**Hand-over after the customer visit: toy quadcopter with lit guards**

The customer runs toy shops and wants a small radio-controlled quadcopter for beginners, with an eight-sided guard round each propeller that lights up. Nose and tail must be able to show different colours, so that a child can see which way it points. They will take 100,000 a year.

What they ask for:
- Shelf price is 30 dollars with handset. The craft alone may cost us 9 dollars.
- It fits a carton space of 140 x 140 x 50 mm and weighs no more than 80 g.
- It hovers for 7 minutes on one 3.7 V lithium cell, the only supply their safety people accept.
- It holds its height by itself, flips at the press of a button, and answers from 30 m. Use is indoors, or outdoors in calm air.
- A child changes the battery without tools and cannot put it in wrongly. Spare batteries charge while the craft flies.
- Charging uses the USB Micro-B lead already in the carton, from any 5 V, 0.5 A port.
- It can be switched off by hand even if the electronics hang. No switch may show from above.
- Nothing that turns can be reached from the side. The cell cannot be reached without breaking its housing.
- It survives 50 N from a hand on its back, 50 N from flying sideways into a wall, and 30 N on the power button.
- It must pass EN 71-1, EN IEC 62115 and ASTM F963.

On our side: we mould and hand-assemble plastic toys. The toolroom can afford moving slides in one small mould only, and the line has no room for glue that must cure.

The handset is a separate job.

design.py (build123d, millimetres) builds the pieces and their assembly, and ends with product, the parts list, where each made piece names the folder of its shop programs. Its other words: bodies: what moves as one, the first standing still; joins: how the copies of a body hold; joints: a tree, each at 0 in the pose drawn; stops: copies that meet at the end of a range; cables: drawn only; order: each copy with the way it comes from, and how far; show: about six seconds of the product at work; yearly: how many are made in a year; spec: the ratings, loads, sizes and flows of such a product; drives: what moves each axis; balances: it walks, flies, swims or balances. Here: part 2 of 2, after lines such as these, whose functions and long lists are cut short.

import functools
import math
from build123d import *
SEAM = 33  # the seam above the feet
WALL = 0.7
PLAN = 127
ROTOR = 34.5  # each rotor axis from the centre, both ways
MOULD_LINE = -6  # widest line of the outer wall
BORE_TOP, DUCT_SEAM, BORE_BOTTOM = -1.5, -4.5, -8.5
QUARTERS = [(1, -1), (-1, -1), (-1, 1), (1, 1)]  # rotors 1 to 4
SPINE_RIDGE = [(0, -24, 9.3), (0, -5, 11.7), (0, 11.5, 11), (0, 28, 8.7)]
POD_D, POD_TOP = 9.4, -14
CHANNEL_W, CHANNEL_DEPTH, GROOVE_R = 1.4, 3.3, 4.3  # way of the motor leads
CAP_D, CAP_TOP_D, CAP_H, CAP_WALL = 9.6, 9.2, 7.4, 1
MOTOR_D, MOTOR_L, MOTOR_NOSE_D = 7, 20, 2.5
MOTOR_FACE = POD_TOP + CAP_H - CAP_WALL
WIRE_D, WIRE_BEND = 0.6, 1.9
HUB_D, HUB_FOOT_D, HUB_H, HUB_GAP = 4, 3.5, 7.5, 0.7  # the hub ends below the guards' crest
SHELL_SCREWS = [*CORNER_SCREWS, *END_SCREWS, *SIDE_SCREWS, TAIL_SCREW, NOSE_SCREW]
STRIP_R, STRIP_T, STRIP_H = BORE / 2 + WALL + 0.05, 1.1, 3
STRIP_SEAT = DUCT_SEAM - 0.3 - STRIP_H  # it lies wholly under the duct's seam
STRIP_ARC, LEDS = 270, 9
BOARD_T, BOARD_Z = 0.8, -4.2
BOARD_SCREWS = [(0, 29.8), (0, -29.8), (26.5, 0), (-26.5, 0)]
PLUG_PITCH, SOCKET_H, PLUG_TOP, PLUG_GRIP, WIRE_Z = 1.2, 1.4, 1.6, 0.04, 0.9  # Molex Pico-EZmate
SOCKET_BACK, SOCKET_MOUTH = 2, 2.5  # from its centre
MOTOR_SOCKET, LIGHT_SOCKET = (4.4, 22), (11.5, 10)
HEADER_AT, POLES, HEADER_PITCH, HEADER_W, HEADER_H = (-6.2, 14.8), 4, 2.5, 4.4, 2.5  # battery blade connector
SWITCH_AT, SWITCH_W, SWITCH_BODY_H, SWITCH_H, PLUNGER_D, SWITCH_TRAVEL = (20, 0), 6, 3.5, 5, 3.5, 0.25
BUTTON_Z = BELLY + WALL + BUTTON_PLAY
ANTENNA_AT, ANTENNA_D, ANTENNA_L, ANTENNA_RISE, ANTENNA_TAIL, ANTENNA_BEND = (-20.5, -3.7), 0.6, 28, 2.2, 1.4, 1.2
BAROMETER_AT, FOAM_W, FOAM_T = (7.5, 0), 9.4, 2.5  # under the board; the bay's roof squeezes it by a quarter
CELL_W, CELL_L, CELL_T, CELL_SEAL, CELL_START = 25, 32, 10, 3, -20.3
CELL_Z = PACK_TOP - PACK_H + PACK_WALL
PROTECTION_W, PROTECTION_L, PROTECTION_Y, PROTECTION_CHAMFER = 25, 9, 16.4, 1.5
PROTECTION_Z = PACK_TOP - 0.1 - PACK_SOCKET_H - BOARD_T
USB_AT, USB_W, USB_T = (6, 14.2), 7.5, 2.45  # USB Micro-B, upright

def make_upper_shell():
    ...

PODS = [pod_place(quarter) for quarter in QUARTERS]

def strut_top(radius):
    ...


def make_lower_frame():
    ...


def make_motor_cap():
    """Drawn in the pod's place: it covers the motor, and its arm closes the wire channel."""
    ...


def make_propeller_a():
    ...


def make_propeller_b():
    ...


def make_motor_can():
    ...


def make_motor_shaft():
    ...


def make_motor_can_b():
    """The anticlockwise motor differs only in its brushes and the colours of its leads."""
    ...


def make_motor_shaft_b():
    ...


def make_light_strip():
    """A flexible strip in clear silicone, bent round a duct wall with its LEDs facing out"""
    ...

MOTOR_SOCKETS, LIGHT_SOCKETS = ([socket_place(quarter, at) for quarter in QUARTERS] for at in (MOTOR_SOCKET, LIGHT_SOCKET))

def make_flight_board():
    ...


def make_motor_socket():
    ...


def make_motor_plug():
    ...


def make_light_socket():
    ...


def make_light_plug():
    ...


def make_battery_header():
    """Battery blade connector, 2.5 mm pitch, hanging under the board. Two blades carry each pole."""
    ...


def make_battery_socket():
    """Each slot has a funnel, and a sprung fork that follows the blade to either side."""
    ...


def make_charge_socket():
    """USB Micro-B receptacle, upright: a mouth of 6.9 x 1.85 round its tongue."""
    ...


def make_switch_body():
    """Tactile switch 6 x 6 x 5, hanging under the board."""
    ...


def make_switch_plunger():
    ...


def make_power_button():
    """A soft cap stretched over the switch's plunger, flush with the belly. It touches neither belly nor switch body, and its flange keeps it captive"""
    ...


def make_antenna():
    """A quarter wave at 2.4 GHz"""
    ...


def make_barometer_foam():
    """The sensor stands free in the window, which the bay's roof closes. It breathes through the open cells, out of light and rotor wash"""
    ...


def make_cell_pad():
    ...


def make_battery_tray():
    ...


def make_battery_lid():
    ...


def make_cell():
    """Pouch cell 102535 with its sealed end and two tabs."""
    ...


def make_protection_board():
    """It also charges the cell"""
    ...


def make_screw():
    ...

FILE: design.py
def cable(corners, finish):
    """A lead through these corners of the body, each rounded."""
    points = [Vector(corner) + Vector(0, 0, SEAM) for corner in corners]
    ways = [(b - a).normalized() for a, b in zip(points, points[1:])]
    marks = [(points[0], ways[0])]
    for corner, before, after in zip(points[1:], ways, ways[1:]):
        back = WIRE_BEND * math.tan(math.radians(before.get_angle(after)) / 2)
        marks += [(corner - before * back, before), (corner + after * back, after)]
    marks.append((points[-1], ways[-1]))
    marks = [mark for mark, following in zip(marks, marks[1:]) if (mark[0] - following[0]).length > 0.4] + marks[-1:]
    return {"d": WIRE_D, "finish": finish + " pvc", "through": [["frame", [round(v, 2) for v in at], [round(v, 3) for v in way]] for at, way in marks]}


def motor_lead(k, side):
    """From the brush cap round under the can, up the groove, along the strut, up past the board's edge and flat into its plug."""
    (sx, sy), base, level = QUARTERS[k], MOTOR_FACE - MOTOR_L + 0.4, BOARD_Z + BOARD_T + WIRE_Z
    up, lane = GROOVE_R - 0.45, sx * sy * side * (WIRE_D / 2 + 0.01)
    in_pod = [(up - 2 * WIRE_BEND, base), (up - 2 * WIRE_BEND, base - 3.4), (up, base - 3.4), (up, strut_top(up) - 2.1), (27.2, strut_top(27.2) - 2.1)]
    mouth, pin = MOTOR_SOCKET[0] + SOCKET_MOUTH, MOTOR_SOCKET[1] - side * PLUG_PITCH / 2
    in_body = [(mouth + 3 + 0.3 * side, pin, level), (mouth, pin, level)]
    plus, minus = (("red", "blue"), ("white", "black"))[k % 2]  # plus is pin 1 of every plug
    return cable([(PODS[k] * Pos(x, lane, z)).position for x, z in in_pod] + [(sx * x, sy * y, z) for x, y, z in in_body], plus if side == sx * sy else minus)


def light_lead(k, core):
    """From the strip's end between the guards, up onto the board and flat into its plug. Dark, as the vent looks down on it."""
    (sx, sy), level = QUARTERS[k], BOARD_Z + BOARD_T + WIRE_Z
    start, pad = ROTOR - STRIP_R - STRIP_T / 2, STRIP_SEAT + STRIP_H / 2 + core
    pin = LIGHT_SOCKET[1] + core * PLUG_PITCH
    way = [(ROTOR, start, pad), (ROTOR - 3, start, pad), (ROTOR - 11, pin, level), (LIGHT_SOCKET[0] + SOCKET_MOUTH, pin, level)]
    return cable([(sx * x, sy * y, z) for x, y, z in way], ("black", "dark grey", "brown")[1 + sx * sy * core])


ROTORS = (1, 2, 3, 4)
PROPELLERS = ("Propeller A-1", "Propeller B-1", "Propeller A-2", "Propeller B-2")  # A turns clockwise from above
CANS = ("Motor can-1", "Motor can B-1", "Motor can-2", "Motor can B-2")
SHAFTS = ("Motor shaft-1", "Motor shaft B-1", "Motor shaft-2", "Motor shaft B-2")
MOTOR = "coreless motor 7 x 20, shaft 1 x 7, 3.7 V 2.2 A, 17000 rpm a volt"
MOTOR_A, MOTOR_B = MOTOR + ", clockwise, red lead (plus) on pin 1", MOTOR + ", anticlockwise, white lead (plus) on pin 1"
SWITCH = "tactile push switch C&K PTS645SK50, surface mount, 2.6 N"
ABOVE, BELOW = [0, 0, 1], [0, 0, -1]


def copies(name, count):
    return [f"{name}-{n + 1}" for n in range(count)]


def spin(turns):
    return {f"rotor {n}": 360 * each for n, each in zip(ROTORS, turns)}


product = {
    "name": "Octagonal-guard LED toy quadcopter",
    "yearly": 100000,
    "pieces": {
        "Lower frame": {"folder": "lower_frame", "material": "PP", "finish": "white plastic"},
        "Upper shell": {"folder": "upper_shell", "material": "PP", "finish": "white plastic"},
        "Motor cap": {"folder": "motor_cap", "material": "PP", "finish": "white plastic"},
        "Propeller A": {"folder": "propeller_a", "material": "PP", "finish": "clear"},  # both propellers in a clarified grade
        "Propeller B": {"folder": "propeller_b", "material": "PP", "finish": "clear"},
        "Power button": {"folder": "power_button", "material": "TPE", "finish": "white rubber"},
        "Battery tray": {"folder": "battery_tray", "material": "ABS", "finish": "white plastic"},
        "Battery lid": {"folder": "battery_lid", "material": "ABS", "finish": "white plastic"},
        "Flight board": {"folder": "flight_board", "material": "FR4", "finish": "black plastic"},
        "Protection board": {"folder": "protection_board", "material": "FR4", "finish": "green plastic"},
        "Antenna": {"folder": "antenna", "material": "copper", "finish": "copper"},
        "Barometer foam": {"folder": "barometer_foam", "material": "foam", "finish": "black foam"},
        "Cell pad": {"folder": "cell_pad", "material": "foam", "finish": "black foam"},
        "Motor can": {"bought": MOTOR_A, "material": "steel, nickel plated", "finish": "nickel", "grams": 3.3},
        "Motor shaft": {"bought": MOTOR_A, "material": "stainless steel", "finish": "steel", "grams": 0.18},
        "Motor can B": {"bought": MOTOR_B, "material": "steel, nickel plated", "finish": "nickel", "grams": 3.3},
        "Motor shaft B": {"bought": MOTOR_B, "material": "stainless steel", "finish": "steel", "grams": 0.18},
        "Light strip": {"bought": "flexible LED strip 3 x 1.1, nine addressable RGB LEDs, 3.7 V 0.4 W", "material": "polyimide circuit in silicone", "finish": "white plastic", "grams": 0.45},
        "Motor socket": {"bought": "board connector Molex Pico-EZmate 78171-0002, 2 poles, 2.5 A", "material": "lcp, brass", "finish": "black plastic", "grams": 0.04},
        "Motor plug": {"bought": "plug connector Molex Pico-EZmate 78172-0002, 2 poles, 2.5 A on 28 AWG", "material": "lcp, phosphor bronze", "finish": "black plastic", "grams": 0.02},
        "Light socket": {"bought": "board connector Molex Pico-EZmate 78171-0003, 3 poles", "material": "lcp, brass", "finish": "black plastic", "grams": 0.05},
        "Light plug": {"bought": "plug connector Molex Pico-EZmate 78172-0003, 3 poles", "material": "lcp, phosphor bronze", "finish": "black plastic", "grams": 0.03},
        "Battery header": {"bought": "battery blade connector, male, 4 poles, 2.5 mm pitch, upright, 7 A a blade, 5000 matings", "material": "pa66, brass", "finish": "black plastic", "grams": 0.45},
        "Battery socket": {"bought": "battery blade connector, female, 4 poles, 2.5 mm pitch, upright, 7 A a contact, 5000 matings", "material": "pa66, phosphor bronze", "finish": "black plastic", "grams": 0.4},
        "Charge socket": {"bought": "USB Micro-B connector, upright board socket, Molex 105133-0001, 5 V", "material": "stainless steel, lcp", "finish": "nickel", "grams": 0.25},
        "Switch body": {"bought": SWITCH, "material": "pa6", "finish": "black plastic", "grams": 0.25},
        "Switch plunger": {"bought": SWITCH, "material": "pom", "finish": "grey plastic", "grams": 0.03},
        "Cell": {"bought": "lithium polymer pouch cell 102535, high rate, 3.7 V, 600 mAh, 30 C, tabs", "material": "foil pouch, lithium polymer", "finish": "silver foil", "grams": 16},
        "Screw": {"bought": "TAPPING 1.4x5", "finish": "blackened steel"},
    },
    "bodies": {
        "frame": ["Lower frame-1"],
        **{f"rotor {n}": [shaft, propeller_copy] for n, shaft, propeller_copy in zip(ROTORS, SHAFTS, PROPELLERS)},
        "button": ["Power button-1", "Switch plunger-1"],
    },
    "joins": [
        *[[can, "Lower frame-1", "press"] for can in CANS],
        *[[f"{piece}-{n}", "Lower frame-1", how] for piece, how in (("Motor cap", "snap"), ("Light strip", "press")) for n in ROTORS],
        *[[propeller_copy, shaft, "press"] for shaft, propeller_copy in zip(SHAFTS, PROPELLERS)],
        *[[f"{kind} plug-{n}", f"{kind} socket-{n}", "press"] for kind in ("Motor", "Light") for n in ROTORS],  # a friction lock and sprung contacts, pulled by hand
        *[[part, "Flight board-1", "solder"] for part in (*copies("Motor socket", 4), *copies("Light socket", 4), "Battery header-1", "Switch body-1", "Antenna-1")],
        ["Barometer foam-1", "Flight board-1", "glue"],  # self-adhesive
        ["Power button-1", "Switch plunger-1", "press"],
        ["Battery socket-1", "Protection board-1", "solder"],
        ["Charge socket-1", "Protection board-1", "solder"],
        ["Cell-1", "Protection board-1", "solder"],
        ["Cell-1", "Battery tray-1", "glue"],  # double-sided tape, 0.1 thick and not drawn
        ["Cell pad-1", "Cell-1", "glue"],  # self-adhesive
        ["Battery lid-1", "Battery tray-1", "weld"],  # ultrasonic: the lid is moulded with its two energy directors, and drawn with the bead that they leave
        ["Battery lid-1", "Lower frame-1", "snap"],
    ],
    "joints": [
        *[{"name": f"rotor {n}", "type": "hinge", "on": "frame", "moves": f"rotor {n}", "at": [sx * ROTOR, sy * ROTOR, SEAM + MOTOR_FACE], "axis": [0, 0, sx * sy]} for n, (sx, sy) in zip(ROTORS, QUARTERS)],
        {"name": "power button", "type": "slide", "on": "frame", "moves": "button", "at": [*SWITCH_AT, SEAM + BOARD_Z - SWITCH_H], "axis": ABOVE, "range": [0, SWITCH_TRAVEL]},
    ],
    "stops": [{"joint": "power button", "at": SWITCH_TRAVEL, "between": ["Switch plunger-1", "Switch body-1"]}],  # its spring and other stop are inside the switch
    # 0.56 mN m an ampere, 0.37 ohm, 0.17 A idle; 0.1 ohm more in each motor's path, and 0.08 in cell, protection and main switch.
    # Full throttle at 3.7 V: 33400 rpm, 1.1 mN m, 2.2 A and 27 g of lift a rotor, 1.5 times the weight in all (1.8 on a full cell). Hovering: 27000 rpm at 70% duty.
    # The peak is the controller's current limit of 2.5 A.
    "drives": [{"joint": f"rotor {n}", "by": [can, shaft], "rated": 0.0011, "peak": 0.0013, "speed": 33400 * 6, "brake": False} for n, can, shaft in zip(ROTORS, CANS, SHAFTS)],
    "balances": True,
    # Rails: VBAT, 3.7 V, 4.4 A hovering and 10.5 A at most: cell (18 A), protection board, blade connector J1 (14 A a pole).
    #   VSW, the same: from VBAT through the main switch Q5. It feeds motors and lights. +3V0, 40 mA: from VBAT through U1, which the latch enables.
    #   VBUS, 5 V, 0.3 A: any USB lead in the module's charge socket feeds its charger, which watches the cell's thermistor and lights a lamp.
    # Motors 1 to 4, 2.5 A at most: VSW, resettable fuses F1 to F4, sockets J2 to J5 (2.5 A), two 28 AWG leads, low-side drivers Q1 to Q4 (5 A), shunts R21 to R24.
    #   U2 reads each shunt, holds its motor to 2.5 A and stops a jammed one within 0.3 s. Should U2 or a driver fail, the stalled motor's 7 A opens its fuse.
    # Light strips 1 to 4, 0.1 A each: VSW, ground and a data line of its own from U2, sockets J6 to J9, so that nose and tail differ in colour.
    # Gyroscope U3, barometer U4 and radio U5 sit on the flight board.
    # Power and stop button SW1: each press throws the latch U6, which opens or shuts Q5 without the controller. Pull-down resistors keep the drivers off in reset.
    # The protection board opens on a short (set to 12.25 A, sensed across a resistor that heat hardly changes; it must stay between 10.5 and 14 A), on deep discharge and on overcharge. Plus and minus reach the flight board by blades, without a cable.
    "cables": [*[motor_lead(k, side) for k in range(4) for side in (1, -1)], *[light_lead(k, core) for k in range(4) for core in (-1, 0, 1)]],
    "order": [
        {"put": ["Lower frame-1"]},
        *[{"put": [can, shaft], "from": ABOVE, "travel": 35} for can, shaft in zip(CANS, SHAFTS)],
        *[{"put": [cap], "from": ABOVE, "travel": 25} for cap in copies("Motor cap", 4)],
        {"put": copies("Light strip", 4), "from": ABOVE, "travel": 15},
        {"group": "controller", "steps": [
            {"put": ["Flight board-1"]},
            {"put": ["Switch body-1", "Switch plunger-1"], "from": BELOW, "travel": 10},
            {"put": [*copies("Motor socket", 4), *copies("Light socket", 4), "Antenna-1"], "from": ABOVE, "travel": 10},
            {"put": ["Battery header-1"], "from": BELOW, "travel": 10},
            {"put": ["Barometer foam-1"], "from": BELOW, "travel": 10},
            {"put": ["Power button-1"], "from": BELOW, "travel": 10}]},
        {"put": ["@controller"], "from": ABOVE, "travel": 25},
        {"put": copies("Screw", len(BOARD_SCREWS)), "from": ABOVE, "travel": 15},
        {"put": [*copies("Motor plug", 4), *copies("Light plug", 4)], "from": ABOVE, "travel": 12},
        {"put": ["Upper shell-1"], "from": ABOVE, "travel": 25},
        {"put": copies("Screw", len(BOARD_SCREWS + SHELL_SCREWS))[len(BOARD_SCREWS):], "from": BELOW, "travel": 35},
        {"put": list(PROPELLERS), "from": ABOVE, "travel": 25},
        {"group": "battery", "steps": [
            {"put": ["Battery tray-1"]},
            {"group": "cell unit", "steps": [
                {"put": ["Protection board-1"]},
                {"put": ["Battery socket-1", "Charge socket-1"], "from": ABOVE, "travel": 10},
                {"put": ["Cell-1"], "from": BELOW, "travel": 15},
                {"put": ["Cell pad-1"], "from": ABOVE, "travel": 10}]},
            {"put": ["@cell unit"], "from": ABOVE, "travel": 15},
            {"put": ["Battery lid-1"], "from": ABOVE, "travel": 20}]},
        {"put": ["@battery"], "from": BELOW, "travel": 30},
    ],
    "show": [
        {"move": {"power button": SWITCH_TRAVEL}, "seconds": 0.3},
        {"move": {"power button": 0}, "light": True, "seconds": 0.5},
        {"move": spin((2, 2, 2, 2)), "seconds": 1.2},
        {"move": spin((8, 8, 8, 8)), "seconds": 1.5, "steady": True},  # climb
        {"move": spin((12, 12, 14, 14)), "seconds": 1.2, "steady": True},  # forward: the rear pair runs faster
        {"move": spin((18, 16, 20, 18)), "seconds": 1.3, "steady": True},  # yaw: one diagonal runs faster
    ],
    "spec": {
        "size": [PLAN, PLAN, None], "grams": 62, "volts": 3.7, "watts": 16, "run_hours": 0.117,  # 4.4 A through a flight of 7 minutes takes 85% of the cell
        "loads": [
            {"on": "Upper shell-1", "newtons": 50, "way": BELOW, "at": [*SPINE_RIDGE[1][:2], SEAM + SPINE_RIDGE[1][2]]},  # a hand on the back, borne by the duct walls and bosses
            {"on": "Lower frame-1", "newtons": 50, "way": [-1, 0, 0], "at": [PLAN / 2, ROTOR, SEAM + MOULD_LINE]},  # flown into a wall
            {"joint": "power button", "newtons": 30},
        ],
    },
}

if __name__ == "__main__":
    body = Location((0, 0, SEAM))
    board_under, board_top = body * Pos(0, 0, BOARD_Z), body * Pos(0, 0, BOARD_Z + BOARD_T)
    motors = [body * place * Pos(0, 0, MOTOR_FACE) for place in PODS]
    hubs = [body * Location((sx * ROTOR, sy * ROTOR, POD_TOP + CAP_H + HUB_GAP), (0, 0, turn)) for (sx, sy), turn in zip(QUARTERS, (90, 80, 30, 20))]
    strips = [body * Location((sx * ROTOR, sy * ROTOR, STRIP_SEAT), (0, 0, math.degrees(math.atan2(sy, sx)) - STRIP_ARC / 2)) for sx, sy in QUARTERS]
    assembly = Compound(children=[
        body * make_lower_frame(),  # Lower frame-1
        body * make_upper_shell(),  # Upper shell-1
        *[place * make_motor_can() for place in motors[0::2]],  # Motor can
        *[place * make_motor_shaft() for place in motors[0::2]],  # Motor shaft
        *[place * make_motor_can_b() for place in motors[1::2]],  # Motor can B
        *[place * make_motor_shaft_b() for place in motors[1::2]],  # Motor shaft B
        *[body * place * make_motor_cap() for place in PODS],  # Motor cap
        *[place * make_propeller_a() for place in hubs[0::2]],  # Propeller A
        *[place * make_propeller_b() for place in hubs[1::2]],  # Propeller B
        *[place * make_light_strip() for place in strips],  # Light strip
        board_under * make_flight_board(),  # Flight board-1
        *[board_top * place * make_motor_socket() for place in MOTOR_SOCKETS],  # Motor socket
        *[board_top * place * make_motor_plug() for place in MOTOR_SOCKETS],  # Motor plug
        *[board_top * place * make_light_socket() for place in LIGHT_SOCKETS],  # Light socket
        *[board_top * place * make_light_plug() for place in LIGHT_SOCKETS],  # Light plug
        board_top * Pos(*ANTENNA_AT) * make_antenna(),  # Antenna-1
        board_under * Location(BAROMETER_AT + (0,), (180, 0, 0)) * make_barometer_foam(),  # Barometer foam-1
        board_under * Pos(*HEADER_AT) * make_battery_header(),  # Battery header-1
        board_under * Pos(*SWITCH_AT) * make_switch_body(),  # Switch body-1
        board_under * Pos(*SWITCH_AT) * make_switch_plunger(),  # Switch plunger-1
        body * Pos(*SWITCH_AT, BUTTON_Z) * make_power_button(),  # Power button-1
        body * make_battery_tray(),  # Battery tray-1
        body * make_battery_lid(),  # Battery lid-1
        body * Pos(0, 0, CELL_Z) * make_cell(),  # Cell-1
        body * Pos(0, CELL_START + CELL_L / 2, CELL_Z + CELL_T) * make_cell_pad(),  # Cell pad-1
        body * Pos(0, PROTECTION_Y, PROTECTION_Z) * make_protection_board(),  # Protection board-1
        body * Pos(*HEADER_AT, PROTECTION_Z + BOARD_T) * make_battery_socket(),  # Battery socket-1
        body * Pos(*USB_AT, PROTECTION_Z + BOARD_T) * make_charge_socket(),  # Charge socket-1
        *[board_top * Pos(x, y) * make_screw() for x, y in BOARD_SCREWS],  # Screw
        *[body * Location((x, y, DUCT_SEAM - WALL), (180, 0, 0)) * make_screw() for x, y in SHELL_SCREWS],  # Screw
    ])
